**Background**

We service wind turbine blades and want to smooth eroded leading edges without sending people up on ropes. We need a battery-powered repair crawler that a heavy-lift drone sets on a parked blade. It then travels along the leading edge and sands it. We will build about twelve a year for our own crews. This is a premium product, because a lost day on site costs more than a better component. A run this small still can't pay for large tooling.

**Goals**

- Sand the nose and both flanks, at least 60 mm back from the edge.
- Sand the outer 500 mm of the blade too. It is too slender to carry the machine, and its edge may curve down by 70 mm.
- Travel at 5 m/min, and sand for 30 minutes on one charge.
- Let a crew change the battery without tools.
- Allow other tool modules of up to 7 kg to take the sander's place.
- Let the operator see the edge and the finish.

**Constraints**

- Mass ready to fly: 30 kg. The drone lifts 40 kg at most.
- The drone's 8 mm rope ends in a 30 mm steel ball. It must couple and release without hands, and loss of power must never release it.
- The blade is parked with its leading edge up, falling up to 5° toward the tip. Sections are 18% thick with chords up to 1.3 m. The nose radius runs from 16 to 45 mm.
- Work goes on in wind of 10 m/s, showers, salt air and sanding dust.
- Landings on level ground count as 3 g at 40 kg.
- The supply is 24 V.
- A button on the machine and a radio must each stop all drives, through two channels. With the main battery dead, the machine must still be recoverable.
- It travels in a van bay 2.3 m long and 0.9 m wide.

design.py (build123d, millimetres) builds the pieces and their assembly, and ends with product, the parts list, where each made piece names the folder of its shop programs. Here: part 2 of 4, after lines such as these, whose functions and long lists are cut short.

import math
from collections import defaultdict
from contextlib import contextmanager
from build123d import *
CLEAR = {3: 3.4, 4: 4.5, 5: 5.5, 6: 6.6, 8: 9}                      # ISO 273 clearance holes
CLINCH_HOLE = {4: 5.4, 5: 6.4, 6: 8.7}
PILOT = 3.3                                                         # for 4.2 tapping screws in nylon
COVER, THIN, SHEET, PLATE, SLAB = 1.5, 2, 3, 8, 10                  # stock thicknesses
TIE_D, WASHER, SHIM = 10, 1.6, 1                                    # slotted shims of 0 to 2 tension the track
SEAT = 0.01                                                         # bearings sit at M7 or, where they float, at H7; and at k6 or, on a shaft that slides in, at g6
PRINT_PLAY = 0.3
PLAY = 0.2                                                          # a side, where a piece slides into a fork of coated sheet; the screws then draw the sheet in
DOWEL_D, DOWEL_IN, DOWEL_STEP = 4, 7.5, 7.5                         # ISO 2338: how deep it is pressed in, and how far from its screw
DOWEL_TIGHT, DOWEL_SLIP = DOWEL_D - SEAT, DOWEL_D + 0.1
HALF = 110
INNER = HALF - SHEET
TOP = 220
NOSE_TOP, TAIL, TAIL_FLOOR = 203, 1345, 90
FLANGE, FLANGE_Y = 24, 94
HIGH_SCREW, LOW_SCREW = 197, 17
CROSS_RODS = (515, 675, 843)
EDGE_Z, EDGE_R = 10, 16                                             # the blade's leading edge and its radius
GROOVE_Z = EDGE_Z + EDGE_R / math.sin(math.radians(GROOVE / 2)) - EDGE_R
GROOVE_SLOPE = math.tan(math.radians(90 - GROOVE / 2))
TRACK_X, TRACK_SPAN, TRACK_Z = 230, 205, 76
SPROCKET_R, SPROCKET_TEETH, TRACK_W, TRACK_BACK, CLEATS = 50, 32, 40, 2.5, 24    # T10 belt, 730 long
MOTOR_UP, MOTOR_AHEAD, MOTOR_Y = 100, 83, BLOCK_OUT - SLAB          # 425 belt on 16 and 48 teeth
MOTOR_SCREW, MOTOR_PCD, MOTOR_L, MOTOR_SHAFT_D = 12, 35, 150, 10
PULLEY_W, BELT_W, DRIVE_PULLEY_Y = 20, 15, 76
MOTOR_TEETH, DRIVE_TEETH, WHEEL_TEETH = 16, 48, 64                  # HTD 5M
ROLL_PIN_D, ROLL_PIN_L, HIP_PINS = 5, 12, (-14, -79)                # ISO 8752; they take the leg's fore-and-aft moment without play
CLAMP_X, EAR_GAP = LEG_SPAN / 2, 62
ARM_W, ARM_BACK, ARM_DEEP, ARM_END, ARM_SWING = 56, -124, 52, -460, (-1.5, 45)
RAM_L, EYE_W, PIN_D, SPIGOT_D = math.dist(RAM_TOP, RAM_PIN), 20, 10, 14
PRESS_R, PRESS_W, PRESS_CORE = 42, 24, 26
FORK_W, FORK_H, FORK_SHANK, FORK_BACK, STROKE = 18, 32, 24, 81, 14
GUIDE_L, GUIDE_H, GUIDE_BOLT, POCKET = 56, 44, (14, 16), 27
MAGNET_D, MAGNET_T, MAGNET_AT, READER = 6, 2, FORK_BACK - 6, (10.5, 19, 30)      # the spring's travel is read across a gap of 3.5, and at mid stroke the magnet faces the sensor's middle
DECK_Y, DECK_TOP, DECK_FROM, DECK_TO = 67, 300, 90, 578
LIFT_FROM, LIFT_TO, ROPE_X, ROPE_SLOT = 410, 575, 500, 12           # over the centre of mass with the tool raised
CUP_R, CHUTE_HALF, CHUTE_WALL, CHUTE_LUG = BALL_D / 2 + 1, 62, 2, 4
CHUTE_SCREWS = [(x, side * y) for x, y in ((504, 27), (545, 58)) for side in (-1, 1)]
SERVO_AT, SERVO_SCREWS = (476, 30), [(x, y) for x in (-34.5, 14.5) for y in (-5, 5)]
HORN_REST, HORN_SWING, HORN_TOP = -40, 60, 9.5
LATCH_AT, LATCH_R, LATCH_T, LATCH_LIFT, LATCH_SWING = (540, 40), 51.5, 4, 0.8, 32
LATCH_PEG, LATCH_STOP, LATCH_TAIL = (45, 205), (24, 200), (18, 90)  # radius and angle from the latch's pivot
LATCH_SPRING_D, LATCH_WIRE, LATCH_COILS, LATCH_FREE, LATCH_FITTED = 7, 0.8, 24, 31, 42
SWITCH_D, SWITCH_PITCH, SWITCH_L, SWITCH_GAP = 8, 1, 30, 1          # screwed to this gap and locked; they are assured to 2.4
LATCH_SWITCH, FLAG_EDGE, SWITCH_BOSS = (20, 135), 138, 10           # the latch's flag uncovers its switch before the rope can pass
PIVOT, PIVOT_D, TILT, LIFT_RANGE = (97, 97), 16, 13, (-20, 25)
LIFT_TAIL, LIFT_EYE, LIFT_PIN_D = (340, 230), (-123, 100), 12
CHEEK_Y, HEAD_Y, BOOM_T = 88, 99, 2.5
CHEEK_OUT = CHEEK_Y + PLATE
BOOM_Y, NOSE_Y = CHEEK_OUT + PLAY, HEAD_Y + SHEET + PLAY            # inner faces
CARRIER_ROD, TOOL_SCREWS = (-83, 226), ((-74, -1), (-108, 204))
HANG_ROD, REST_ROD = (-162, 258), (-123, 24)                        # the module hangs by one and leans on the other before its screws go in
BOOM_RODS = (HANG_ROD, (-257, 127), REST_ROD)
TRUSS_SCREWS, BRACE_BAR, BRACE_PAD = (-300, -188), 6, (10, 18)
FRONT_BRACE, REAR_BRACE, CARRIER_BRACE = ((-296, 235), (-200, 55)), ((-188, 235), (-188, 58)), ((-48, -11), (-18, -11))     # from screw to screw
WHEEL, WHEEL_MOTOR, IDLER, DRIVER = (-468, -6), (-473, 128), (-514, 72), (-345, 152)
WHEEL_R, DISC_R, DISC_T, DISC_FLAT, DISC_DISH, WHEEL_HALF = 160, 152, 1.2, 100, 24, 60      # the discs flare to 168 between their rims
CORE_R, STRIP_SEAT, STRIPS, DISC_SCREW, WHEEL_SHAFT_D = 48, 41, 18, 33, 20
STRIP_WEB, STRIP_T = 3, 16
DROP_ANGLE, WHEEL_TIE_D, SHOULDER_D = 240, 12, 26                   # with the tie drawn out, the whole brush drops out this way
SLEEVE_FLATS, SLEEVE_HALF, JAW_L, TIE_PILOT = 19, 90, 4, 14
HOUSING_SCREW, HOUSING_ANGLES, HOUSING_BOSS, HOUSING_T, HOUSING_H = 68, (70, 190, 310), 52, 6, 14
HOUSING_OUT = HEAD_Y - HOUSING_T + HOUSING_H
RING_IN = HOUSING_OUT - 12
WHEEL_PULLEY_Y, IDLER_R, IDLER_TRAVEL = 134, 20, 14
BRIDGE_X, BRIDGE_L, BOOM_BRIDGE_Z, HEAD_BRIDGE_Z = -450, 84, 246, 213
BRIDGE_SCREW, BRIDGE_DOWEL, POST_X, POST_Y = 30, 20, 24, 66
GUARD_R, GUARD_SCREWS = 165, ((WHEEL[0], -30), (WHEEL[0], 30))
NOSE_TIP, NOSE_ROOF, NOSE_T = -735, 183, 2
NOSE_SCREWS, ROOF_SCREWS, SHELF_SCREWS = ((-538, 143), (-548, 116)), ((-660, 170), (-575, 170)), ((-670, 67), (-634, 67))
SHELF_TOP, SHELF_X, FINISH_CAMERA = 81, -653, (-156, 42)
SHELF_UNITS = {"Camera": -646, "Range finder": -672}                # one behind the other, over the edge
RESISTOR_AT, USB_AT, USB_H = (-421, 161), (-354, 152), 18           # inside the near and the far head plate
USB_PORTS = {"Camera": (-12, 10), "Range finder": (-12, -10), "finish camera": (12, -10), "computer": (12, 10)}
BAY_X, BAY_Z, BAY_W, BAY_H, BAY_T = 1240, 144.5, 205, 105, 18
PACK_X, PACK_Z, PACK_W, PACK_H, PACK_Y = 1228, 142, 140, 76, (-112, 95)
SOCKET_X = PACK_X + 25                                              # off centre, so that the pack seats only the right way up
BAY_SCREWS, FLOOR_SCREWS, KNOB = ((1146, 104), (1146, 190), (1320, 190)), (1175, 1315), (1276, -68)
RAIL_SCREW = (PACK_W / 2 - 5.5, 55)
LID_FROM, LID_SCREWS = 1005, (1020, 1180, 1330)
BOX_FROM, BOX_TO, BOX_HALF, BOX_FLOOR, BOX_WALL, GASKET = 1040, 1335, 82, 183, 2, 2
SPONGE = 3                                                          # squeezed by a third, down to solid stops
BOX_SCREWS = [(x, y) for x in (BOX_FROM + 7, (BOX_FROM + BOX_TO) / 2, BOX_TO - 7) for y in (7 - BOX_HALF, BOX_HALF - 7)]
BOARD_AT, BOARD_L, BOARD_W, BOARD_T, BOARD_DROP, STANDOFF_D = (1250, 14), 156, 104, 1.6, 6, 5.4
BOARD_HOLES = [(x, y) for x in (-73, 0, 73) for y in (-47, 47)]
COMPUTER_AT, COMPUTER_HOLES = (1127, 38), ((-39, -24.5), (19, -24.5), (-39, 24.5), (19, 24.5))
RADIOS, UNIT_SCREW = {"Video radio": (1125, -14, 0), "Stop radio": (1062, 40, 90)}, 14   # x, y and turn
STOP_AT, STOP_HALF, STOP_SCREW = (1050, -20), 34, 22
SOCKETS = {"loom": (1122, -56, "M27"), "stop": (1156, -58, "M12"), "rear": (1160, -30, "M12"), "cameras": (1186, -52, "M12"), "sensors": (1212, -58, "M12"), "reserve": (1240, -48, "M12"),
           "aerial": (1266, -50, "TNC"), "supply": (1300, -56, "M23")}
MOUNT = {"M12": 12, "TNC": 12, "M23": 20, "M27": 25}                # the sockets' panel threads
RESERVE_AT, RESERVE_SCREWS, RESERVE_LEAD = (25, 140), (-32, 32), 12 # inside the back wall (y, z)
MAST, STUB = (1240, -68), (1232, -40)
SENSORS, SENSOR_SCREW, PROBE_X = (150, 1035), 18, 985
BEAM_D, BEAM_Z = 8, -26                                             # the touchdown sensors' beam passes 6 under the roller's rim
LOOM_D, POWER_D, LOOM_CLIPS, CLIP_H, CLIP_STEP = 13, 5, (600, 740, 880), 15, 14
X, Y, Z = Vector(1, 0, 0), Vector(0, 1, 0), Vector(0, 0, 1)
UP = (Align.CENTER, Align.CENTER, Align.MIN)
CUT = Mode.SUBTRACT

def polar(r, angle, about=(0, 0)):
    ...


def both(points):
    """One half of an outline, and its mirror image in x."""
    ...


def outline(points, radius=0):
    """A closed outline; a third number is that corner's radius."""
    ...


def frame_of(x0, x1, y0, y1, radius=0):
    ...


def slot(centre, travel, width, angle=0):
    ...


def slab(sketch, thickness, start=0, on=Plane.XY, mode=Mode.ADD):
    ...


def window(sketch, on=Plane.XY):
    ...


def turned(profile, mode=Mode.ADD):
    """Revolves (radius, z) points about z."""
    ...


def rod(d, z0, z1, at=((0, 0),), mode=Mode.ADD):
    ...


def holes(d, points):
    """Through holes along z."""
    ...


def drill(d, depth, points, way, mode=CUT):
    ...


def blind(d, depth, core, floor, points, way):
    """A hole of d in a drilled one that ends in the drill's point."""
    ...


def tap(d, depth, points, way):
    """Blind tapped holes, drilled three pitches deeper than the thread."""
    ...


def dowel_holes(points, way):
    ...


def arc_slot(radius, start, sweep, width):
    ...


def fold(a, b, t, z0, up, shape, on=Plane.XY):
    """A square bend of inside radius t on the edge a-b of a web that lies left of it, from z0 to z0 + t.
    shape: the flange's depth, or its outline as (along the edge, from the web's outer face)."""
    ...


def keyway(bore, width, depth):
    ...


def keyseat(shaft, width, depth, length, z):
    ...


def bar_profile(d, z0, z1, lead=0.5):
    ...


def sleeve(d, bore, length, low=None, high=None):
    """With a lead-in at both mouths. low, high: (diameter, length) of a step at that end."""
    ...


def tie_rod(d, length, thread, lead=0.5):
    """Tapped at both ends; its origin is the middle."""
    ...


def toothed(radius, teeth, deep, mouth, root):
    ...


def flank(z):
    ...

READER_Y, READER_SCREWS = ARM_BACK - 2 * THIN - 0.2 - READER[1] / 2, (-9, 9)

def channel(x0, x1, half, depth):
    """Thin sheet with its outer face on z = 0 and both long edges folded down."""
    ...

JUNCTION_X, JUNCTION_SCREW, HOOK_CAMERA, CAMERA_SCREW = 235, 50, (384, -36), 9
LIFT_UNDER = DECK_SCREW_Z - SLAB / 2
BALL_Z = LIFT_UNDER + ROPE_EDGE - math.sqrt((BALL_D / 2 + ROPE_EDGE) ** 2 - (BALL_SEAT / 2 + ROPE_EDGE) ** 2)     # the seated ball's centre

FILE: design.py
def make_ball_chute():
    """The drone lets its ball down into the tray and draws it forward, and the walls lead it under the seat. On a slack rope it drops to the floor, which keeps it from the rods, leads and track.."""
    floor, back, face = HIGH_SCREW + TIE_D / 2 + PRINT_PLAY, CROSS_RODS[1] + 15, ROPE_X - CUP_R
    side = [(ROPE_X, CUP_R), (ROPE_X + 15, CUP_R, 10), (LIFT_TO - 11, CHUTE_HALF, 10), (back, CHUTE_HALF, 16)]
    with BuildPart() as part:
        with BuildSketch(mode=Mode.PRIVATE) as room:
            add(outline([(x, -y, *corner) for x, y, *corner in side] + side[::-1]))
            with Locations((ROPE_X, 0)):
                Circle(CUP_R)
        with BuildSketch(Plane.XY.offset(floor)):
            add(room.sketch)
            offset(amount=CHUTE_WALL)
        extrude(amount=LIFT_UNDER - floor)
        for x, y in CHUTE_SCREWS:
            slab(slot((x, y - math.copysign(10, y)), 20, 12, 90), CHUTE_LUG, LIFT_UNDER - CHUTE_LUG)
        slab(frame_of(face - SWITCH_BOSS, face + 2, -9.5, 9.5, 1), LIFT_UNDER - BALL_Z + 9, BALL_Z - 9)
        window(frame_of(face - SWITCH_BOSS + SHEET, face - CHUTE_WALL - 0.6, -6.7, 6.7))      # traps the switch's inner nut
        slab(room.sketch, LIFT_UNDER - floor, floor + CHUTE_WALL, mode=CUT)
        window(outline([(LIFT_TO - 4, LIFT_UNDER + 1), (LIFT_TO, TOP - 1, 8), (back + 5, TOP - 1), (back + 5, LIFT_UNDER + 1)]), Plane.XZ)
        drill(SWITCH_D + PRINT_PLAY, SWITCH_BOSS + 2, [(face - SWITCH_BOSS, 0, BALL_Z)], X)
        holes(CLEAR[4], CHUTE_SCREWS)
        for y in range(-45, 46, 18):                                # drains
            window(slot((LIFT_TO + 45, y), 80, 7))
    return part.part


def make_hook_latch():
    """A pawl that a spring closes. The rope pushes it aside coming in."""
    flag = [(7, 24, 6), (-11, 24, 8), (*polar(26, FLAG_EDGE), 2), (*polar(10, FLAG_EDGE), 3), (*polar(10, 183), 3)]
    with BuildPart() as part:
        slab(outline([*flag, (*polar(28, 183), 10), polar(LATCH_R, 197), polar(2 * LATCH_R, 220), polar(LATCH_R, 243), (8, -6, 8)]), LATCH_T)
        rod(2 * LATCH_R, 0, LATCH_T, mode=Mode.INTERSECT)
        fillet([e for e in part.edges().filter_by(Axis.Z) if abs(math.hypot(e.center().X, e.center().Y) - LATCH_R) < 0.01], 2)
        window(arc_slot(*LATCH_STOP, LATCH_SWING, DOWEL_D + 0.2))
        holes(7.1, [(0, 0)])
        holes(DOWEL_TIGHT, [polar(*LATCH_PEG), polar(*LATCH_TAIL)])
    return part.part


def make_latch_spring():
    """A tension spring, hooked into the necks of two pins; the room that it takes."""
    return ring(LATCH_SPRING_D, LATCH_SPRING_D - 2 * LATCH_WIRE, 0, LATCH_FITTED)


# ---------------------------------------------------------------- tool carrier and boom
def make_pivot_shaft():
    return tie_rod(PIVOT_D - 0.05, 2 * INNER, 8)


def make_pivot_spacer():
    return sleeve(24, PIVOT_D + 0.2, INNER - CHEEK_OUT - 1.2)


def make_carrier_cheek():
    """The tilting tool mount; a module drops into the hook on its horn, leans on the land below, and is then held by four M8 screws."""
    (x, z), half, land = HANG_ROD, TIE_D / 2 + PLAY, REST_ROD[0] + TIE_D / 2
    hook = [(x + half + 2, z + 8), (x + half, z + 4), (x + half, z - TIE_D / 2, half - 0.1), (x - half, z - TIE_D / 2, half - 0.1), (x - half, z + 4), (x - half - 2, z + 8)]
    with BuildPart() as part:
        slab(outline([(-90, -16, 10), (19, -19, 17), (19, 15, 17), (-30, 58, 20), (-68, 238, 10), (-134, 238, 8), (-148, z + 8, 2), *hook, (-177, z + 8, 2), (-177, 246, 8),
                      (-124, 214, 12), (-141, 100, 20), (land, 50, 10), (land, 8, 6)]), PLATE)
        window(outline([(-108, 100), (-111, 52), (-82, 14), (-62, 20), (-56, 76), (-90, 192), (-112, 160)], 6))
        window(outline([(-54, 0), (-18, 0), (-14, 20), (-38, 42)], 5))
        holes(18, [(0, 0)])
        holes(LIFT_PIN_D, [LIFT_EYE])
        drill(4, 20, [(*LIFT_EYE, PLATE / 2)], -X)                  # set screw
        holes(CLEAR[5], [CARRIER_ROD])
        holes(CLEAR[4], CARRIER_BRACE)
        holes(8, TOOL_SCREWS)
    return part.part


def make_carrier_rod():
    return tie_rod(TIE_D, 2 * CHEEK_Y, 5)


def cross(length, half):
    """Two diagonals between the plates at y = +-half, with a pad for a screw at each of their ends."""
    rise, (wide, deep) = math.atan2(half, length / 2), BRACE_PAD
    crotch, waist, outer = BRACE_BAR / 2 / math.sin(rise), BRACE_BAR / 2 / math.cos(rise), (length + wide) / 2
    arm = [(crotch + (half - deep) / math.tan(rise), half - deep, 2), (outer, half - deep, 2), (outer, half), (outer - wide, half), (0, waist, 4)]
    return outline(both([*[(x, -y, *corner) for x, y, *corner in reversed(arm)], (crotch, 0, 4), *arm]))


def brace(ends, half):
    length = math.dist(*ends)
    with BuildPart() as part:
        slab(cross(length, half), PLATE, -PLATE / 2)
        for side in (-1, 1):
            tap(4, 12, [(end * length / 2, side * half, 0) for end in (-1, 1)], -Y * side)
    return part.part


def make_carrier_brace():
    return brace(CARRIER_BRACE, CHEEK_Y)


def make_front_brace():
    return brace(FRONT_BRACE, BOOM_Y)


def make_rear_brace():
    return brace(REAR_BRACE, BOOM_Y)


def make_lift_pin():
    with BuildPart() as part:
        turned(bar_profile(LIFT_PIN_D - 0.03, 0.5 - CHEEK_OUT, CHEEK_OUT - 0.5))
    return part.part


def make_lift_spacer():
    return sleeve(16, LIFT_PIN_D + 0.2, CHEEK_Y - EYE_W / 2 - 0.2)


def make_tail_pin():
    return tie_rod(LIFT_PIN_D - 0.03, 2 * DECK_Y, 6)


def make_tail_spacer():
    return sleeve(16, LIFT_PIN_D + 0.2, DECK_Y - EYE_W / 2 - 0.2)


def bridge_screws(z, half=BRIDGE_SCREW):
    return [(BRIDGE_X + dx, z) for dx in (-half, half)]


BOOM_SCREWS = [*bridge_screws(BOOM_BRIDGE_Z), *[(x, BOOM_BRIDGE_Z) for x in TRUSS_SCREWS], *REAR_BRACE, *FRONT_BRACE]


def make_boom_plate():
    with BuildPart() as part:
        slab(outline([(-494, 279, 3), (-494, 236, 3), (-312, 236, 14), (-268, 107, 20), (-207, 36, 8), (-157, 28, 20), (-90, -13, 8), (-56, -13, 10),
                      (-85, 137, 30), (-94, 212, 10), (-132, 232, 10), (-154, 279, 6)]), BOOM_T)
        holes(CLEAR[8], TOOL_SCREWS)
        holes(CLEAR[5], BOOM_RODS)
        holes(CLEAR[4], BOOM_SCREWS)
        holes(DOWEL_SLIP, bridge_screws(BOOM_BRIDGE_Z, BRIDGE_DOWEL))
        holes(CLEAR[3], [(FINISH_CAMERA[0] + dx, FINISH_CAMERA[1]) for dx in (-CAMERA_SCREW, CAMERA_SCREW)])
    return part.part


def make_boom_rod():
    return tie_rod(TIE_D, 2 * BOOM_Y, 5)


POSTS = [(x, y) for x in (-POST_X, POST_X) for y in (-POST_Y, POST_Y)]


def bridge(half, post_hole, x0, x1):
    slab(frame_of(x0, x1, -half, half), PLATE, -PLATE / 2)
    holes(post_hole, POSTS)
    for side in (-1, 1):
        tap(4, 12, [(dx, side * half, 0) for dx in (-BRIDGE_SCREW, BRIDGE_SCREW)], -Y * side)
        dowel_holes([(dx, side * half, 0) for dx in (-BRIDGE_DOWEL, BRIDGE_DOWEL)], -Y * side)


def make_boom_bridge():
    """Carries the head, and runs back along the boom's neck as its cross-braced top."""
    nodes = [BRIDGE_SCREW, *[x - BRIDGE_X for x in TRUSS_SCREWS]]
    with BuildPart() as part:
        for a, b in zip(nodes, nodes[1:]):
            slab(Pos((a + b) / 2, 0) * cross(b - a, BOOM_Y), PLATE, -PLATE / 2)
        bridge(BOOM_Y, CLEAR[6], -BRIDGE_L / 2, BRIDGE_L / 2)
        fillet([e for e in part.edges().filter_by(Axis.Z) if abs(e.center().X - BRIDGE_L / 2) < 0.01 and abs(e.center().Y) < BOOM_Y - 1], 2)
        for side in (-1, 1):
            tap(4, 12, [(x, side * BOOM_Y, 0) for x in nodes[1:]], -Y * side)
        window(frame_of(-32, 32, -55, 55, 8))
        for side in (-1, 1):
            window(frame_of(-12, 12, side * 64, side * 87, 6))
    return part.part


def make_head_bridge():
    with BuildPart() as part:
        bridge(HEAD_Y, 6, -62, BRIDGE_L / 2)
        window(frame_of(-8, 33, -55, 55, 8))
        window(frame_of(-53, -28, -55, 55, 8))
        for side in (-1, 1):
            window(frame_of(-53, -38, side * 64, side * 90, 6))
            window(frame_of(-13, 13, side * 64, side * 90, 6))
        holes(CLEAR[4], [(x - BRIDGE_X, y) for x, y in GUARD_SCREWS])
    return part.part


def make_bridge_post():
    return sleeve(14, CLEAR[6], BOOM_BRIDGE_Z - HEAD_BRIDGE_Z - PLATE)


# ---------------------------------------------------------------- sanding head
def housing_screws(about=(0, 0)):
    return [polar(HOUSING_SCREW, a, about) for a in HOUSING_ANGLES]


def square(about, r):
    return [polar(r, 45 + 90 * k, about) for k in range(4)]


RESISTOR_SCREWS, USB_SCREWS = ([polar(r, turn, at) for r in (-UNIT_SCREW, UNIT_SCREW)] for at, turn in ((RESISTOR_AT, 90), (USB_AT, 0)))


def head_plate(near):
    with BuildPart() as part:
        slab(outline([(-514, 220, 3), (-514, 157, 4), (-556, 157, 6), (-562, 90, 30), (-548, -36, 30), (-478, -76, 30), (-408, -76, 20), (-398, 100, 20),
                      (-322, 124, 16), (-322, 176, 16), (-398, 184, 8), (-398, 220, 3)]), SHEET)
        holes(HOUSING_BOSS + 0.3, [WHEEL])
        holes(CLEAR[5], housing_screws(WHEEL))
        holes(CLEAR[4], bridge_screws(HEAD_BRIDGE_Z))
        holes(DOWEL_SLIP, bridge_screws(HEAD_BRIDGE_Z, BRIDGE_DOWEL))
        holes(CLINCH_HOLE[5], NOSE_SCREWS)
        if near:
            holes(26, [WHEEL_MOTOR])
            holes(CLEAR[4], square(WHEEL_MOTOR, 22) + [(DRIVER[0], DRIVER[1] + dz) for dz in (-15, 15)])
            holes(CLEAR[3], RESISTOR_SCREWS)
            window(slot(IDLER, IDLER_TRAVEL, 8.5))                  # tensions the belt
        else:
            holes(CLEAR[3], USB_SCREWS)
            window(frame_of(-500, -416, 92, 176, 12))               # lightening hole
    return part.part


def make_head_plate_near():
    return head_plate(True)


def make_head_plate_far():
    return head_plate(False)


def make_wheel_housing():
    """Seat M7 for a 6004 bearing; the boss pilots in the head plate."""
    with BuildPart() as part:
        slab(outline([p for a in HOUSING_ANGLES for p in ((*polar(HOUSING_SCREW + 9, a - 6), 6), (*polar(HOUSING_SCREW + 9, a + 6), 6), (*polar(29, a + 60), 25))]), HOUSING_T)
        rod(HOUSING_BOSS, 0, HOUSING_H)
        rod(42 - SEAT, HOUSING_H - 12, HOUSING_H, mode=CUT)
        holes(SHOULDER_D + 2, [(0, 0)])
        chamfer(part.faces().sort_by(Axis.Z)[-1].edges(), 0.5)
        holes(5, housing_screws())
    return part.part


# The spindle: a steel journal stays pressed in each bearing. The tie centres the brush's sleeve between them, and draws pulley, collar, inner rings, journals and sleeve together, metal on metal
WHEEL_KEY_Z, WHEEL_BORE, JAW_GAP = WHEEL_PULLEY_Y + PULLEY_W / 2 - 1, WHEEL_TIE_D + 0.1, SLEEVE_FLATS + 0.1


def make_wheel_shaft():
    """The near journal, k6, which carries the pulley. Its jaws drive the flats of the brush's sleeve, which slides in between them along x.."""
    jaws, end, r = SLEEVE_HALF - JAW_L, WHEEL_PULLEY_Y + PULLEY_W - 0.5, (WHEEL_SHAFT_D + SEAT) / 2
    with BuildPart() as part:
        turned([(0, jaws), (SHOULDER_D / 2 - 0.3, jaws), (SHOULDER_D / 2, jaws + 0.3), (SHOULDER_D / 2, RING_IN), (r, RING_IN), (r, end - 0.3), (r - 0.3, end), (0, end)])
        blind(WHEEL_BORE, JAW_L + TIE_PILOT + 2, WHEEL_BORE - 0.2, JAW_L + TIE_PILOT + 3, [(0, 0, jaws)], Z)
        holes(CLEAR[8], [(0, 0)])
        slab(frame_of(-SHOULDER_D, SHOULDER_D, -JAW_GAP / 2, JAW_GAP / 2), JAW_L, jaws, mode=CUT)
        keyseat(WHEEL_SHAFT_D, 6, 3.5, 14, WHEEL_KEY_Z)
    return part.part


def make_wheel_journal():
    """The far one, k6."""
    return sleeve(SHOULDER_D, WHEEL_BORE, HOUSING_OUT - 0.5 - SLEEVE_HALF, None, (WHEEL_SHAFT_D + SEAT, HOUSING_OUT - 0.5 - RING_IN))


WHEEL_TIE_L = HOUSING_OUT - 0.5 + SLEEVE_HALF + TIE_PILOT


def make_wheel_tie():
    """With the pulley's bolt undone it draws out on the far side, and frees the brush."""
    return tie_rod(WHEEL_TIE_D - SEAT, WHEEL_TIE_L, 8, 1)


def make_brush_sleeve():
    """Hexagon bar, bonded through the brush core, so that no nylon lies in the clamp."""
    half = SLEEVE_HALF - 0.05
    with BuildPart() as part:
        add(sleeve(SLEEVE_FLATS + 4, WHEEL_BORE, 2 * half).moved(Pos(0, 0, -half)))
        turned(bar_profile(SLEEVE_FLATS + 3, -half, half, 1.6), Mode.INTERSECT)
        hexagon(SLEEVE_FLATS, -half, half, Mode.INTERSECT)
    return part.part


def make_wheel_collar():
    return sleeve(SHOULDER_D, WHEEL_SHAFT_D + 0.2, WHEEL_PULLEY_Y - HOUSING_OUT)


DISC_SCREWS = [polar(DISC_SCREW, a) for a in (60, 180, 300)]


def make_brush_core():
    """The sanding strips slide into the keyhole slots of its three lands, and six spokes join its rim to the sleeve's hexagon."""
    rim, land = STRIP_SEAT - 6, WHEEL_HALF / 3
    with BuildPart() as part:
        with BuildSketch():
            Circle(CORE_R)
            Circle(rim, mode=CUT)
            with PolarLocations(0, 3):
                Rectangle(2 * rim + 2, 2.5)
            RegularPolygon(SLEEVE_FLATS / 2 + 3, 6, major_radius=False)
            with PolarLocations(STRIP_SEAT, STRIPS, 180 / STRIPS):
                Circle(3.55, mode=CUT)
                Rectangle(10, 3.6, align=(Align.MIN, Align.CENTER), mode=CUT)
        extrude(amount=WHEEL_HALF, both=True)
        hexagon(SLEEVE_FLATS + PRINT_PLAY, -WHEEL_HALF, WHEEL_HALF, CUT)
        for end in (-1, 1):
            turned([(r, end * z) for r, z in ((rim + 3, land / 2), (CORE_R + 1, land / 2), (CORE_R + 1, WHEEL_HALF - land), (rim + 3, WHEEL_HALF - land))], CUT)
            drill(10, 13, [(x, y, end * WHEEL_HALF) for x, y in DISC_SCREWS], -Z * end, Mode.ADD)
            drill(5, 10, [(x, y, end * WHEEL_HALF) for x, y in DISC_SCREWS], -Z * end)
    return part.part


DISC_FACE = [(15, 0), (DISC_FLAT, 0), (DISC_R, -DISC_DISH)]


def make_wheel_disc():
    """Its hollow side, at z = 0, faces away from the brush."""
    lean = math.atan2(DISC_DISH, DISC_R - DISC_FLAT)
    with BuildPart() as part:
        turned([*DISC_FACE, (DISC_R + DISC_T * math.sin(lean), DISC_T * math.cos(lean) - DISC_DISH), (DISC_FLAT + DISC_T * math.tan(lean / 2), DISC_T), (15, DISC_T)])
        holes(CLEAR[4], DISC_SCREWS)
    return part.part


def make_wheel_guard():
    """Its origin is the wheel's axis; x and y are the tool's x and z."""
    half, top = WHEEL_HALF + DISC_DISH - 2, HEAD_BRIDGE_Z - PLATE / 2 - WHEEL[1]
    with BuildPart() as part:
        shell = outline([(GUARD_R, -half), (GUARD_R + 6, -half), (GUARD_R + 6, 2 - half), (GUARD_R + 2, 2 - half), (GUARD_R + 2, half - 2), (GUARD_R + 6, half - 2), (GUARD_R + 6, half), (GUARD_R, half)])
        revolve(Plane.XZ.rotated((0, 0, 68)) * shell, Axis.Z, 92)
        for _, y in GUARD_SCREWS:
            slab(outline([(-8, top), (8, top), (*polar(GUARD_R + 1, 82),), (0, GUARD_R + 1), (*polar(GUARD_R + 1, 98),)]), 12, y - 6)
        drill(PILOT, 14, [(0, top, y) for _, y in GUARD_SCREWS], -Y)
    return part.part


def make_nose_cheek():
    with BuildPart() as part:
        slab(outline([(NOSE_TIP, NOSE_ROOF, 3), (NOSE_TIP, 120, 3), (-682, 120, 3), (-682, -29, 10), (-630, -110, 6), (-590, -112, 4), (-584, 60, 30), (-548, 100, 20), (-520, 112, 8), (-520, NOSE_ROOF, 3)]), NOSE_T)
        holes(30, [(-699, 146)])
        holes(CLEAR[5], NOSE_SCREWS)
        holes(CLEAR[4], ROOF_SCREWS + SHELF_SCREWS)
    return part.part


def make_nose_roof():
    with BuildPart() as part:
        channel(NOSE_TIP, -520, NOSE_Y, 22)
        drill(CLINCH_HOLE[4], 2 * NOSE_Y, [(x, -NOSE_Y, z - NOSE_ROOF) for x, z in ROOF_SCREWS], Y)
    return part.part


def make_camera_shelf():
    with BuildPart() as part:
        channel(SHELF_X - 29, SHELF_X + 29, NOSE_Y, 23)
        drill(CLINCH_HOLE[4], 2 * NOSE_Y, [(x, -NOSE_Y, z - SHELF_TOP) for x, z in SHELF_SCREWS], Y)
        holes(CLEAR[3], [(x, y) for x in SHELF_UNITS.values() for y in (-CAMERA_SCREW, CAMERA_SCREW)])
    return part.part


# ---------------------------------------------------------------- rear housing
def make_battery_frame():
    """One stands inside each side frame; the pack slides through both, led in by their chamfers."""
    bottom = BAY_Z - BAY_H / 2
    with BuildPart() as part:
        slab(frame_of(BAY_X - BAY_W / 2, BAY_X + BAY_W / 2, bottom, bottom + BAY_H, 4), BAY_T, -BAY_T / 2)
        window(frame_of(PACK_X - PACK_W / 2 - 0.4, PACK_X + PACK_W / 2 + 0.4, PACK_Z - PACK_H / 2, PACK_Z + PACK_H / 2 + 0.8, 4))
        chamfer([e for face in part.faces().filter_by(Plane.XY) for wire in face.inner_wires() for e in wire.edges()], 3)
        window(frame_of(1306, 1335, 112, 176, 4))
        for x0, x1, z0, z1 in ((1156, 1310, 184, 200), (1185, 1305, 90, 100.5), (1135, 1154, 113, 181)):     # hollow from the rim
            slab(frame_of(x0, x1, z0, z1), BAY_T - 5, 2.5 - BAY_T / 2, mode=CUT)
        holes(PILOT, BAY_SCREWS)
        drill(5, 9, [(x, bottom, 0) for x in FLOOR_SCREWS], Y)
    return part.part


def make_battery_rail():
    """Carries and guides one lower edge of the pack from frame to frame."""
    side, bed, half = PACK_W / 2 + 0.4, PACK_Z - PACK_H / 2 - TAIL_FLOOR - THIN, INNER - BAY_T - PRINT_PLAY
    with BuildPart() as part:
        slab(outline([(side - 13, 0), (side + 3, 0), (side + 3, bed + 10), (side, bed + 10), (side, bed), (side - 13, bed)]), 2 * half, -half, Plane.XZ)
        for y0, y1 in ((-46, -4), (4, 46), (64, 82), (-82, -64)):
            window(frame_of(y0, y1, -8, bed - 4, 4), Plane.YZ)
        rod(PILOT, 0, bed - 2, [(RAIL_SCREW[0], end * RAIL_SCREW[1]) for end in (-1, 1)], CUT)
    return part.part


RAIL_SCREWS = [(PACK_X + side * RAIL_SCREW[0], end * RAIL_SCREW[1]) for side in (-1, 1) for end in (-1, 1)]


def make_rear_housing():
    back = TAIL - 2 * THIN
    with BuildPart() as part:
        slab(frame_of(1152, back, 0.5 - INNER, INNER - 0.5), THIN)
        tall = TOP - TAIL_FLOOR - 8
        fold((back, 0.5 - INNER), (back, INNER - 0.5), THIN, 0, 1, tall)
        holes(CLEAR[4], [(x, side * (INNER - BAY_T / 2)) for x in FLOOR_SCREWS for side in (-1, 1)] + RAIL_SCREWS)
        for x in (1176, 1215, 1254):                                # drains
            window(frame_of(x, x + 26, -22, 80, 10))
        holes(CLINCH_HOLE[6], [KNOB])
        holes(CLEAR[6], [STUB])
        y, z = RESERVE_AT
        drill(CLEAR[4], THIN, [(TAIL, y + dy, z - TAIL_FLOOR) for dy in RESERVE_SCREWS], -X)
        drill(RESERVE_LEAD + 1, THIN, [(TAIL, y, z - TAIL_FLOOR)], -X)
    return part.part


BOARD_SCREWS = [(BOARD_AT[0] + x, BOARD_AT[1] + y) for x, y in BOARD_HOLES]
UNIT_SCREWS = [*[(COMPUTER_AT[0] + x, COMPUTER_AT[1] + y) for x, y in COMPUTER_HOLES], *[polar(r, turn, (x, y)) for x, y, turn in RADIOS.values() for r in (-UNIT_SCREW, UNIT_SCREW)]]

def make_housing_lid():
    """Carries all the electronics on its underside, and sheds their heat to the wind and both side frames."""
    with BuildPart() as part:
        slab(frame_of(LID_FROM, TAIL, -HALF, HALF, 4), THIN)
        holes(CLEAR[5], [(x, side * FLANGE_Y) for x in LID_SCREWS for side in (-1, 1)])
        holes(CLEAR[4], BOX_SCREWS + [(STOP_AT[0] + dx, STOP_AT[1]) for dx in (-STOP_SCREW, STOP_SCREW)])
        holes(CLEAR[6], [MAST])
        holes(CLEAR[3], UNIT_SCREWS)
        holes(STANDOFF_D, BOARD_SCREWS)
        for x, y, size in SOCKETS.values():
            holes(MOUNT[size] + 0.3, [(x, y)])
    return part.part


def box_rim(thickness, start, wall):
    slab(frame_of(BOX_FROM, BOX_TO, -BOX_HALF, BOX_HALF, 7), thickness, start)
    with BuildSketch() as room:
        add(frame_of(BOX_FROM + wall, BOX_TO - wall, wall - BOX_HALF, BOX_HALF - wall, 4))
        with Locations(*BOX_SCREWS):
            Circle(7, mode=CUT)
    slab(room.sketch, thickness, start, mode=CUT)


def make_electronics_box():
    """An empty tub, sealed against the lid."""
    rim = TOP - GASKET
    with BuildPart() as part:
        slab(frame_of(BOX_FROM, BOX_TO, -BOX_HALF, BOX_HALF, 7), BOX_WALL, BOX_FLOOR)
        box_rim(rim - BOX_FLOOR - BOX_WALL - 4, BOX_FLOOR + BOX_WALL, BOX_WALL)
        box_rim(4, rim - 4, 5)
        rod(7, rim - 1, TOP, BOX_SCREWS)
        rod(PILOT, TOP - 14, TOP, BOX_SCREWS, CUT)
    return part.part


def make_box_gasket():
    with BuildPart() as part:
        box_rim(SPONGE, 0, 5)
        holes(7.5, BOX_SCREWS)
    return part.part


def make_stop_gasket():
    with BuildPart() as part:
        slab(frame_of(-STOP_HALF, STOP_HALF, -STOP_HALF, STOP_HALF, 6), SPONGE)
        holes(8.5, [(x, 0) for x in (-STOP_SCREW, STOP_SCREW)])
    return part.part


def make_control_board():
    with BuildPart() as part:
        slab(frame_of(-BOARD_L / 2, BOARD_L / 2, -BOARD_W / 2, BOARD_W / 2), BOARD_T)
        holes(3.2, BOARD_HOLES)
    return part.part


# ---------------------------------------------------------------- standard parts
BUTTON = {3: (5.7, 1.65, 2), 4: (7.6, 2.2, 2.5), 5: (9.5, 2.75, 3), 6: (10.5, 3.3, 4), 8: (14, 4.4, 5)}     # head, height, key
CAP = {4: (7, 4, 3), 5: (8.5, 5, 4), 8: (13, 8, 6)}
BEARINGS = {6001: (12, 17.1, 28, 8), 6002: (15, 20.4, 32, 9), 6004: (20, 27, 42, 12)}                       # bore, inner ring, outside, width


def hexagon(flats, z0, z1, mode=Mode.ADD):
    with BuildSketch() as shape:
        RegularPolygon(flats / 2, 6, major_radius=False)
    slab(shape.sketch, z1 - z0, z0, mode=mode)


def shank(d, length):
    return [(0, -length), (0.4 * d, -length), (d / 2, 0.1 * d - length), (d / 2, 0)]


def button_screw(d, length):
    head, high, key = BUTTON[d]
    with BuildPart() as part:
        turned([*shank(d, length), (head / 2, 0), (head / 2, 0.15 * high), (0.43 * head, 0.55 * high), (0.7 * key, high), (0, high)])
        hexagon(key, 0.3 * high, high, CUT)
    return part.part


def cap_screw(d, length):
    head, high, key = CAP[d]
    with BuildPart() as part:
        turned([*shank(d, length), (head / 2, 0), (head / 2, 0.9 * high), (0.45 * head, high), (0, high)])
        hexagon(key, 0.45 * high, high, CUT)
    return part.part


def tapping_screw(d, length):
    with BuildPart() as part:
        turned([(0, -length), (0.1 * d, -length), (d / 2, 0.8 * d - length), (d / 2, 0), (0.95 * d, 0), (0.95 * d, 0.48 * d), (0.62 * d, 0.83 * d), (0, 0.83 * d)])
        with Locations((0, 0, 0.83 * d)):
            Box(d, 0.2 * d, 0.9 * d, mode=CUT)
            Box(0.2 * d, d, 0.9 * d, mode=CUT)
    return part.part


def set_screw(length):
    with BuildPart() as part:
        turned([*shank(4, length), (0, 0)])
        hexagon(2, -2.3, 0, CUT)
    return part.part


def dowel(d, length, lead=None):
    with BuildPart() as part:
        turned(bar_profile(d, 0, length, lead or 0.1 * d))
    return part.part


def make_roll_pin():
    """ISO 8752, as it sits in its hole."""
    with BuildPart() as part:
        turned(bar_profile(ROLL_PIN_D, -ROLL_PIN_L, 0))
        holes(ROLL_PIN_D - 2, [(0, 0)])
        window(frame_of(0, ROLL_PIN_D, -0.2, 0.2))
    return part.part


def neck_pin(length):
    """DIN 1469 C, with a neck for a spring's hook."""
    with BuildPart() as part:
        turned(bar_profile(DOWEL_D, 0, length, 0.4))
        turned([(1.4, length - 3.4), (3, length - 3.4), (3, length - 2.2), (1.4, length - 2.2)], CUT)
    return part.part


def make_latch_screw():
    """DIN 923 M5, with a shoulder of 7 x 5."""
    with BuildPart() as part:
        turned([*shank(5, 7), (3.5, 0), (3.5, 5), (5.5, 5), (5.5, 7.2), (5, 7.7), (0, 7.7)])
        with Locations((0, 0, 7.7)):
            Box(12, 1.2, 2.6, mode=CUT)
    return part.part


def make_board_standoff():
    """Self-clinching and blind, so that the lid stays tight; z = 0 is the lid's outer face."""
    with BuildPart() as part:
        rod(STANDOFF_D, 0, THIN + BOARD_DROP)
        rod(3, 2, THIN + BOARD_DROP, mode=CUT)
    return part.part


def make_shoulder_screw():
    with BuildPart() as part:
        length = GUIDE_L + STROKE
        turned([(0, -length - 13), (4, -length - 13), (4, -length), (4.99, -length), (4.99, 0), (8, 0), (8, 6.3), (7.3, 7), (0, 7)])
        hexagon(5, 3, 7, CUT)
    return part.part


def nut(d, flats, high, collar=0):
    with BuildPart() as part:
        hexagon(flats, 0, high)
        if collar:
            rod(0.94 * flats, high, collar)
        holes(d, [(0, 0)])
    return part.part


def ring(d, bore, z0, z1):
    with BuildPart() as part:
        rod(d, z0, z1)
        holes(bore, [(0, 0)])
    return part.part


def clinch_nut(d):
    body, high = {4: (7.9, 2), 5: (8.7, 2), 6: (11, 4)}[d]
    with BuildPart() as part:
        rod(body, 0, high)
        rod(CLINCH_HOLE[d], -0.9, 0)
        holes(d, [(0, 0)])
    return part.part


def clevis_pin(grip):
    """Headed, with a groove for an E-clip DIN 6799 8."""
    r, groove = (PIN_D - 0.05) / 2, grip + 0.3
    with BuildPart() as part:
        turned([(0, 3), (7, 3), (7.5, 2.5), (7.5, 0), (r, 0), (r, -groove), (4, -groove), (4, -groove - 1.1), (r, -groove - 1.1),
                (r, -groove - 3.5), (r - 0.5, -groove - 4), (0, -groove - 4)])
    return part.part


def make_top_pin():
    return clevis_pin(EAR_GAP + 2 * SLAB)


def make_rod_pin():
    return clevis_pin(ARM_W)


def make_e_clip():
    with BuildPart() as part:
        rod(16, 0, 1)
        holes(8, [(0, 0)])
        window(outline([(0, -3.4), (2.6, -3.4), (9, -5), (9, 5), (2.6, 3.4), (0, 3.4)]))
    return part.part


def inner_ring(size):
    bore, inner, _, wide = BEARINGS[size]
    return ring(inner, bore, 0, wide)


def outer_ring(size):
    _, inner, outer, wide = BEARINGS[size]
    with BuildPart() as part:
        turned([(inner / 2 + 0.1, 0.3), (outer / 2 - 3, 0.3), (outer / 2 - 3, 0), (outer / 2, 0), (outer / 2, wide), (outer / 2 - 3, wide), (outer / 2 - 3, wide - 0.3), (inner / 2 + 0.1, wide - 0.3)])
    return part.part


def make_pivot_bush():
    with BuildPart() as part:
        turned([(PIVOT_D / 2 + 0.02, -PLATE), (9.04, -PLATE), (9.04, 0), (12, 0), (12, 1), (PIVOT_D / 2 + 0.02, 1)])
    return part.part


def key(size, length):
    with BuildPart() as part:
        with BuildSketch(Plane.YZ):
            SlotOverall(length, size, rotation=90)
        extrude(amount=size)
    return part.part


def make_gland():
    """Its sealing washer and its insert for four leads come with it and aren't drawn."""
    with BuildPart() as part:
        turned([(0, -8), (8, -8), (8, 5.5), (10.65, 5.5), (10.65, 20), (8, 25), (0, 25)])
        hexagon(19, 0, 3.5)
        holes(11, [(0, 0)])
    return part.part


# Circular connectors: coupling thread, the plug's diameter and its length. Contacts, keys and O-rings aren't drawn
COUPLINGS = {"M8": (8, 11, 26), "M12": (12, 15, 32), "TNC": (11, 15, 24), "M23": (23, 26, 45), "M25": (25, 29, 50), "M27": (27, 32, 50)}
CONTACTS = {"M8": "4 poles of 3 A", "M12": "5 poles of 4 A or 8 of 2 A", "TNC": "coaxial", "M23": "4 poles of 28 A and 4 of 8 A",
            "M25": "2 poles of 50 A for 6 mm2 and 4 of 5 A", "M27": "26 poles of 7.5 A"}
FLANGE_T, NIPPLE, ELBOW_Z, ELBOW_L = 3, 8, 22, 36


def panel_socket(size):
    with BuildPart() as part:
        rod(MOUNT[size], -9, 0)
        hexagon(COUPLINGS[size][1] + 1, 0, FLANGE_T)
        rod(COUPLINGS[size][0], FLANGE_T, FLANGE_T + NIPPLE)
    return part.part


def cable_plug(size, angled=False):
    thread, d, length = COUPLINGS[size]
    with BuildPart() as part:
        if angled:
            turned([(0, 0), (d / 2, 0), (d / 2, 12), (d / 2 - 1.5, 12), (d / 2 - 1.5, ELBOW_Z + 11, 5), (0, ELBOW_Z + 11)])
            drill(19, ELBOW_L, [(0, 0, ELBOW_Z)], X, Mode.ADD)
        else:
            turned([(0, 0), (d / 2, 0), (d / 2, 12), (d / 2 - 1, 12), (d / 2 - 1, 0.75 * length), (0.33 * d, length), (0, length)])
        rod(thread, 0, NIPPLE + 1, mode=CUT)
    return part.part


def tip_r(teeth):
    return 5 * teeth / math.pi / 2 - 0.57


def pulley(teeth, bore, key_size, flanges):
    """HTD 5M, keyed. flanges: 0, 1 (the outer one) or 2; a pulley with both is the motor's, and a set screw keeps it on."""
    r, lip = tip_r(teeth), 1.5
    with BuildPart() as part:
        slab(toothed(r, teeth, 2, 3.2, 2), PULLEY_W)
        for z in (PULLEY_W - lip, 0)[:flanges]:
            rod(2 * r + 7, z, z + lip)
        holes(bore + 0.02, [(0, 0)])
        keyway(bore, key_size + 0.05, key_size / 2 - 0.15)
        if flanges == 2:
            drill(4, r, [(0, 0, PULLEY_W / 2)], Y)
    return part.part


def loop(wheels, lift):
    """The outline of a belt round (x, y, radius), anticlockwise; a negative radius runs on its back."""
    runs = []
    for (x0, y0, r0), (x1, y1, r1) in zip(wheels, wheels[1:] + wheels[:1]):
        normal = math.degrees(math.atan2(y1 - y0, x1 - x0) - math.acos((r0 - r1) / math.hypot(x1 - x0, y1 - y0)))
        runs.append((normal, polar(r0 + lift, normal, (x0, y0)), polar(r1 + lift, normal, (x1, y1))))
    with BuildSketch() as shape:
        with BuildLine():
            for (x, y, r), before, after in zip(wheels, runs[-1:] + runs, runs):
                wrap = (after[0] - before[0]) % 360 - 360 * (r < 0)
                ThreePointArc(before[2], polar(r + lift, before[0] + wrap / 2, (x, y)), after[1])
                Line(after[1], after[2])
        make_face()
    return shape.sketch


def band(wheels, thickness, width):
    """A timing belt's back; its teeth lie in the pulleys' grooves and aren't drawn."""
    slab(loop(wheels, thickness), width, -width / 2)
    window(loop(wheels, 0.02))


BELT_T = 1.7


def make_drive_belt():
    with BuildPart() as part:
        band([(0, 0, tip_r(DRIVE_TEETH)), (-MOTOR_AHEAD, MOTOR_UP, tip_r(MOTOR_TEETH))], BELT_T, BELT_W)
    return part.part


def make_wheel_belt():
    with BuildPart() as part:
        band([(*WHEEL, tip_r(WHEEL_TEETH)), (*WHEEL_MOTOR, tip_r(MOTOR_TEETH)), (*IDLER, -IDLER_R - BELT_T - 0.02)], BELT_T, BELT_W)
    return part.part


def make_track_belt():
    """Toothed belt with welded V-cleats that centre it on the edge."""
    back, half = SPROCKET_R + TRACK_BACK, TRACK_W / 2
    notch = TRACK_Z - GROOVE_Z - back - 0.02
    cleat = outline(both([(0, notch), (half, notch + half * GROOVE_SLOPE), (half, -1.5)]))
    lap = TRACK_SPAN + math.pi * back
    with BuildPart() as part:
        band([(0, 0, SPROCKET_R), (TRACK_SPAN, 0, SPROCKET_R)], TRACK_BACK, TRACK_W)
        for k in range(CLEATS):
            turn, s = divmod(k * 2 * lap / CLEATS + 10, lap)
            angle = -90 + max(s - TRACK_SPAN, 0) / back * 180 / math.pi + 180 * turn
            x = min(s, TRACK_SPAN)
            slab(cleat, 14, -7, Plane((*polar(back, angle, (TRACK_SPAN - x if turn else x, 0)), 0), x_dir=Z, z_dir=(*polar(1, angle + 90), 0)))
    return part.part


def motor_shaft(z0, z1):
    """With a seat for a DIN 6885 key, and a flat for the set screw."""
    rod(MOTOR_SHAFT_D, z0, z1)
    keyseat(MOTOR_SHAFT_D, 3, 1.8, 14, z1 - PULLEY_W / 2)
    with Locations((0, MOTOR_SHAFT_D / 2 - 0.5, z1)):
        Box(10, 2, PULLEY_W - 4, align=(Align.CENTER, Align.MIN, Align.MAX), mode=CUT)


def make_gearmotor_case():
    """Gearhead, motor, brake and driver, in a row."""
    with BuildPart() as part:
        turned([(0, -MOTOR_L), (19, -MOTOR_L), (21, 2 - MOTOR_L), (21, -114), (20, -114), (20, -112), (21, -112), (21, -60), (20, -60), (20, -58), (21, -58), (21, 0), (12.5, 0), (12.5, 2), (0, 2)])
        rod(MOTOR_SHAFT_D + 0.1, -20, 2, mode=CUT)
        rod(4, -8, 0, square((0, 0), MOTOR_PCD / 2), CUT)
    return part.part


def make_gearmotor_shaft():
    with BuildPart() as part:
        motor_shaft(-19.9, DRIVE_PULLEY_Y + PULLEY_W - MOTOR_Y)
    return part.part


def make_wheel_motor_stator():
    """It stands on the outside of the head plate, clear of the disc."""
    with BuildPart() as part:
        rod(60, 0, 8)
        rod(70, 8, 24)
        holes(MOTOR_SHAFT_D + 0.1, [(0, 0)])
        rod(4, 0, 7, square((0, 0), 22), CUT)
    return part.part


WHEEL_STAND = WHEEL_PULLEY_Y - HEAD_Y - SHEET                       # from the head plate to the pulleys
IDLER_L = WHEEL_STAND + PULLEY_W + 3


def make_wheel_motor_rotor():
    with BuildPart() as part:
        turned([(0, 30), (36, 30), (40, 26), (40, 9), (35.5, 9), (35.5, 24.1), (0, 24.1)])
        motor_shaft(0.5, WHEEL_STAND + PULLEY_W)
    return part.part


def make_idler_core():
    with BuildPart() as part:
        low, high = WHEEL_STAND - 0.1, WHEEL_STAND + PULLEY_W + 0.1
        turned([(4.1, 0), (8, 0), (8, low), (6, low), (6, high), (8, high), (8, IDLER_L), (4.1, IDLER_L)])
    return part.part


def make_idler_roller():
    return sleeve(2 * IDLER_R, 12.1, PULLEY_W)


def make_clamp_roller_core():
    with BuildPart() as part:
        gap, half = PRESS_CORE / 2, PRESS_W / 2 + 0.1
        turned([(4.05, -gap), (8, -gap), (8, -half), (6, -half), (6, half), (8, half), (8, gap), (4.05, gap)])
    return part.part


def make_clamp_roller():
    with BuildPart() as part:
        half = PRESS_W / 2
        turned([(6.05, -half), (PRESS_R, -half, half - 0.5), (PRESS_R, half, half - 0.5), (6.05, half)])
    return part.part


def eye(r, bore, z, reach):
    """A lug round a pin along x, joined to what lies `reach` further along z."""
    with BuildSketch() as lug:
        with Locations((0, z)):
            Circle(r)
            with Locations((0, reach / 2)):
                Rectangle(2 * r - 6, abs(reach))
            Circle(bore / 2, mode=CUT)
    slab(lug.sketch, EYE_W, -EYE_W / 2, Plane.YZ)


def make_clamp_actuator_motor():
    with BuildPart() as part:
        eye(11, PIN_D + 0.05, 0, 28)
        turned([(0, 26), (22, 26), (22, 36), (18, 36), (18, 140), (12, 140), (12, 130), (0, 130)])
    return part.part


def make_clamp_actuator_tube():
    with BuildPart() as part:
        turned([(0, 131), (12, 131), (12, 140), (16, 140), (16, 226), (14, 228), (8.05, 228), (8.05, 145), (0, 145)])
    return part.part


def make_clamp_actuator_rod():
    with BuildPart() as part:
        rod(16, 198, RAM_L - 9)
        eye(11, PIN_D + 0.05, RAM_L, -14)
    return part.part


LIFT_HEAD = polar(math.hypot(*LIFT_EYE), math.degrees(math.atan2(LIFT_EYE[1], LIFT_EYE[0])) - TILT, PIVOT)
LIFT_L = math.dist(LIFT_TAIL, LIFT_HEAD)


def make_lift_spring_link():
    """Rod end, elastomer spring and load cell, in a row; drawn rigid."""
    with BuildPart() as part:
        eye(12, LIFT_PIN_D + 0.05, 0, 22)
        turned([(0, 20), (13, 20), (13, 66), (8, 66), (8, 80), (6, 80), (6, 94), (0, 94)])
    return part.part


def make_lift_actuator_motor():
    with BuildPart() as part:
        rod(36, 80, 172)
        rod(12, 80, 96, mode=CUT)
        rod(24, 162, 172, mode=CUT)
    return part.part


def make_lift_actuator_tube():
    with BuildPart() as part:
        slab(frame_of(-21, 21, -21, 21, 6), 122, 172)
        rod(24, 163, 172)
        rod(18.1, 174, 294, mode=CUT)
    return part.part


def make_lift_actuator_rod():
    with BuildPart() as part:
        rod(18, 206, LIFT_L - 10)
        eye(12, LIFT_PIN_D + 0.1, LIFT_L, -14)
    return part.part


def make_hook_servo_case():
    with BuildPart() as part:
        slab(frame_of(-30, 10, -10, 10, 1.5), 38, -38)
        slab(frame_of(-38, 18, -9, 9, 2), 2.5, -SLAB - 2.5)
        holes(CLEAR[3], SERVO_SCREWS)
        rod(6.1, -8, 0, mode=CUT)
    return part.part


def spline(play=0):
    """The 25 teeth of a servo's shaft."""
    return toothed(3 + play, 25, 0.3, 0.5 - play, 0.2 - play)


def make_hook_servo_shaft():
    with BuildPart() as part:
        rod(6, -7.9, 0)
        slab(spline(), 5)
        rod(3, -2, 5, mode=CUT)
    return part.part


def make_hook_servo_horn():
    """Its arm passes over the latch, and only pushes the peg."""
    with BuildPart() as part:
        rod(14, 0.5, HORN_TOP)
        slab(slot((13, 0), 26, 8), 4, HORN_TOP - 4)
        slab(spline(0.02), 5, mode=CUT)
        holes(CLEAR[3], [(0, 0)])
    return part.part


def make_hook_switch():
    """A threaded barrel; its sensing face is at z = 0."""
    with BuildPart() as part:
        turned(bar_profile(SWITCH_D, -SWITCH_L, 0))
    return part.part


def make_sanding_strip():
    """Abrasive cloth on a row of bristles that spread from a beaded web; x is the radius. Its notch is 4 to 8 narrower all round than this blade,
    so that it folds round both flanks. Thicker sections take strips with a wider notch."""
    half = WHEEL_HALF - 0.2
    touch = PIVOT[1] + WHEEL[1] - EDGE_Z
    shape = [(STRIP_SEAT, half), (DISC_FLAT, half), (WHEEL_R, half + DISC_DISH - 4), (WHEEL_R, 25), (touch + 40, 20), (touch + 4, 10, EDGE_R - 4)]
    section = [(STRIP_SEAT, STRIP_WEB / 2), (CORE_R + 1, STRIP_WEB / 2), (CORE_R + 12, STRIP_T / 2), (DISC_R, STRIP_T / 2), (WHEEL_R, STRIP_T / 4)]
    with BuildPart() as part:
        slab(outline(shape + [(r, -z, *corner) for r, z, *corner in reversed(shape)]), STRIP_T, -STRIP_T / 2, Plane.XZ)
        slab(outline(section + [(r, -y) for r, y in reversed(section)]), 2 * WHEEL_R, -WHEEL_R, mode=Mode.INTERSECT)
        rod(6.6, -half, half, [(STRIP_SEAT, 0)])
    return part.part


DRIVER_L, PLUG_DROOP = 68, 36


def make_wheel_driver():
    """Brushless driver and brake chopper in a sealed can, with the module's socket in its end."""
    with BuildPart() as part:
        turned([(0, 0), (32, 0), (32, DRIVER_L - 4), (28, DRIVER_L), (0, DRIVER_L)])
        rod(COUPLINGS["M25"][0], DRIVER_L, DRIVER_L + NIPPLE)
        drill(9, 8, [(*polar(29, -135), 9)], polar(1, -135), Mode.ADD)      # gland for the resistor's lead
        rod(4, 0, 8, [(0, y) for y in (-15, 15)], CUT)
    return part.part


def make_tool_hub():
    with BuildPart() as part:
        slab(frame_of(-26, 26, -21, 21, 4), USB_H)
        rod(COUPLINGS["M8"][0], USB_H, USB_H + NIPPLE, USB_PORTS.values())
        rod(3, 0, 7, UNIT_HOLES, CUT)
    return part.part


CAMERA_HOLES = [*[((x, 0, 0), (x, 0, 7)) for x in (-CAMERA_SCREW, CAMERA_SCREW)], *[((x, 0, 24), (x, 0, 17)) for x in (-12.5, 12.5)],
                *[((x, 16, 12), (x, 9, 12)) for x in (-CAMERA_SCREW, CAMERA_SCREW)]]


def make_camera():
    with BuildPart() as part:
        slab(frame_of(-16, 16, -16, 16, 4), 24)
        turned([(0, 24), (8, 24), (8, 34), (6, 34), (6, 33), (0, 33)])
        for a, b in CAMERA_HOLES:
            drill(3, 7, [a], Vector(b) - Vector(a))
    return part.part


def make_range_finder():
    with BuildPart() as part:
        slab(frame_of(-21, 21, -9, 9, 3), 16)
        rod(11, 15, 16, [(-9, 0), (9, 0)], CUT)
        rod(3, 0, 7, [(-CAMERA_SCREW, 0), (CAMERA_SCREW, 0)], CUT)
    return part.part


def make_touchdown_sensor():
    with BuildPart() as part:
        slab(outline(both([(27, 0), (25, -21, 6), (16, -32, 6)])), 22, -11, Plane.XZ)
        holes(CLEAR[4], [(x, 0) for x in (-SENSOR_SCREW, SENSOR_SCREW)])
        rod(8.5, -33, -10, [(x, 0) for x in (-SENSOR_SCREW, SENSOR_SCREW)], CUT)
        for side in (-1, 1):
            drill(BEAM_D, 2, [(0, side * 11, BEAM_Z)], -Y * side)
    return part.part


def make_travel_sensor():
    """Lies on the inside of the arm's flange, beside the fork's magnet."""
    thick, wide, tall = READER
    with BuildPart() as part:
        slab(frame_of(-wide / 2, wide / 2, -tall / 2, tall / 2, 2), thick)
        rod(4, 0, 8, [(0, y) for y in READER_SCREWS], CUT)
    return part.part


def make_temperature_probe():
    with BuildPart() as part:
        turned([(0, 6), (2, 6), (2, 0), (4, 0), (4, -3), (2, -3), (2, -18), (5, -22), (7, -48), (7, -56), (4, -60), (0, -60)])
    return part.part


def make_loom_clip():
    """One eye for the loom, and one for the two power leads."""
    eyes = ((0, LOOM_D), (-CLIP_STEP, 2 * POWER_D + 0.2))
    with BuildPart() as part:
        Box(10, 12, CLIP_H - 5, align=UP)
        for wall, mode in ((4, Mode.ADD), (0.4, CUT)):
            for y, d in eyes:
                drill(d + wall, 10, [(-5, y, CLIP_H)], X, mode)
        rod(4, 0, 6.5, mode=CUT)
    return part.part


def make_tie_mount():
    """For the leads and hoses of other modules."""
    with BuildPart() as part:
        slab(frame_of(-9, 9, -5, 5, 2), 7)
        for x in (-5.5, 5.5):
            window(frame_of(x - 1.5, x + 1.5, 2, 4), Plane.XZ)
        holes(4, [(0, 0)])
    return part.part


JUNCTION_L, JUNCTION_W, JUNCTION_H, PORT_ROW = 150, 110, 32, 42
PORTS = {name: (size, (x, side * PORT_ROW, -JUNCTION_H), -Z) for side, row in (
    (-1, (("touchdown", "M8", -60), ("lift", "M12", -36), ("switches", "M8", -12), ("front drive", "M12", 12), ("near travel", "M8", 36), ("near clamp", "M12", 60))),
    (1, (("tool", "M25", -56), ("load cell", "M8", -24), ("servo", "M8", 12), ("far travel", "M8", 36), ("far clamp", "M12", 60)))) for name, size, x in row}
PORTS.update({name: (size, (JUNCTION_L / 2, y, -JUNCTION_H / 2 - 1), X) for name, size, y in (("loom", "M27", 35), ("power", "M25", -3))})


def make_junction_box():
    with BuildPart() as part:
        slab(frame_of(-JUNCTION_L / 2, JUNCTION_L / 2, -JUNCTION_W / 2, JUNCTION_W / 2, 6), JUNCTION_H, -JUNCTION_H)
        rod(4, -8, 0, [(x, 0) for x in (-JUNCTION_SCREW, JUNCTION_SCREW)], CUT)
        for size, at, out in PORTS.values():
            drill(COUPLINGS[size][0], NIPPLE, [at], out, Mode.ADD)
    return part.part


def make_battery_pack():
    with BuildPart() as part:
        slab(frame_of(-PACK_W / 2, PACK_W / 2, -PACK_H / 2, PACK_H / 2, 5), PACK_Y[1] - PACK_Y[0], -PACK_Y[1], Plane.XZ)
        slab(frame_of(SOCKET_X - PACK_X - 31, SOCKET_X - PACK_X + 31, -16, 16, 3), 8, -PACK_Y[1], Plane.XZ, CUT)
        for z in (-22, 0, 22):
            slab(frame_of(-56, 56, z - 4, z + 4, 3), 3, -PACK_Y[0] - 3, Plane.XZ, CUT)
        slab(frame_of(-45, 45, -18, -4, 3), 18, -PACK_Y[0] - 18, Plane.XZ, CUT)      # finger pull
        slab(frame_of(-45, 45, -18, 8, 3), 12, -PACK_Y[0] - 18, Plane.XZ, CUT)
        drill(6.3, 8, [(KNOB[0] - PACK_X, KNOB[1], -PACK_H / 2)], Z)
    return part.part


def make_reserve_pack():
    """Its gland reaches through the wall that it is screwed to."""
    with BuildPart() as part:
        slab(frame_of(-45, 45, -27, 27, 5), 22)
        rod(RESERVE_LEAD, -8, 0)
        rod(4, 0, 7, [(x, 0) for x in RESERVE_SCREWS], CUT)
    return part.part


def make_battery_socket():
    with BuildPart() as part:
        slab(frame_of(-30.8, 30.8, -15.8, 15.8, 3), INNER - PACK_Y[1] + 8, PACK_Y[1] - 8 - INNER)
        chamfer(part.faces().sort_by(Axis.Z)[0].edges(), 2)
        rod(22, 0, 14)
        rod(4, -8, 0, [(-22, 0), (22, 0)], CUT)
    return part.part


def make_battery_knob():
    with BuildPart() as part:
        turned([*shank(6, 20), (6, 0), (6, 4), (10, 4), (10, 15), (8, 17), (0, 17)])
    return part.part


def make_stop_base():
    with BuildPart() as part:
        slab(frame_of(-STOP_HALF, STOP_HALF, -STOP_HALF, STOP_HALF, 6), 28)
        rod(4, 0, 8, [(x, 0) for x in (-STOP_SCREW, STOP_SCREW)], CUT)
        with Locations(Plane((0, -STOP_HALF, 15), z_dir=-Y).location):
            Cylinder(9, 12, align=UP)
    return part.part


def make_stop_lid():
    with BuildPart() as part:
        slab(frame_of(-STOP_HALF, STOP_HALF, -STOP_HALF, STOP_HALF, 6), 32, 28)
        fillet(part.faces().sort_by(Axis.Z)[-1].edges(), 4)
        rod(29, 60, 72)
        rod(22, 50, 72, mode=CUT)
    return part.part


def make_stop_button():
    with BuildPart() as part:
        turned([(0, 50), (11, 50), (11, 78), (20, 82), (20, 98, 5), (0, 102)])
    return part.part


def antenna(length, lean):
    with BuildPart() as part:
        turned([(0, -8), (3, -8), (3, 0), (5, 0), (5, 22), (0, 24)])
        with Locations(Pos(0, 0, 19) * Rot(0, lean, 0)):
            Cone(3, 1.5, length, align=UP)
    return part.part


UNIT_L, UNIT_HOLES = 2 * UNIT_SCREW + 12, [(-UNIT_SCREW, 0), (UNIT_SCREW, 0)]


def sealed_unit(width, high):
    """With two tapped holes in its base."""
    with BuildPart() as part:
        slab(frame_of(-UNIT_L / 2, UNIT_L / 2, -width / 2, width / 2, 2), high)
        rod(3, 0, 7, UNIT_HOLES, CUT)
    return part.part


def make_computer():
    """Its processor lies on the aluminium base."""
    with BuildPart() as part:
        slab(frame_of(-42.5, 42.5, -28, 28, 3), 10)
        slab(frame_of(23, 42.5, -26, 26), 22)
        rod(3, 0, 7, COMPUTER_HOLES, CUT)
    return part.part


# The blade's tip: station, leading edge, trailing edge. From the front drive on, it keeps one nose section
BLADE = [(-388, -58, -72), (-378, -42, -106), (-345, -31, -162), (-284, -18, -208), (-170, -4, -272), (-50, 5, -335), (120, EDGE_Z, -402),
         (320, EDGE_Z, -462), (520, EDGE_Z, -510), (900, EDGE_Z, -604), (1310, EDGE_Z, -685), (1850, EDGE_Z, -790)]
RECEPTOR, RECEPTOR_D = (-140, 17, -132), 26                         # the lightning receptor's face, one in each flank


def blade_section(x, lead, trail):
    full = BLADE[8][1] - BLADE[8][2]
    deep = min((lead - trail) / full, 1)
    nose = 1 if lead == EDGE_Z else deep
    spot = lambda y, z, side: Vector(x, side * y * deep ** 0.8, lead + (z - EDGE_Z) * deep)
    tip = lambda side: Vector(x, side * EDGE_R * nose * math.sin(math.pi / 3), lead - EDGE_R * nose / 2)
    edges = [Edge.make_three_point_arc(tip(-1), (x, 0, lead), tip(1)), Edge.make_line((x, -deep, trail), (x, deep, trail))]
    for side in (-1, 1):
        upper, lower = spot(flank(-280), -280, side), spot(flank(-430), -430, side)
        edges += [Edge.make_spline([tip(side), spot(27, -32, side), spot(35, -100, side), spot(33, -190, side), upper], [(0, side * 0.5, -0.866), lower - upper]),
                  Edge.make_line(upper, lower), Edge.make_line(lower, (x, side * deep, trail))]
    return Wire.combine(edges)[0]


def make_blade():
    x, y, z = RECEPTOR
    with BuildPart() as part:
        add(Solid.make_loft([blade_section(*row) for row in BLADE], ruled=True))
        for side in (-1, 1):
            drill(RECEPTOR_D, 10, [(x, side * y, z)], Y * side)
    return part.part
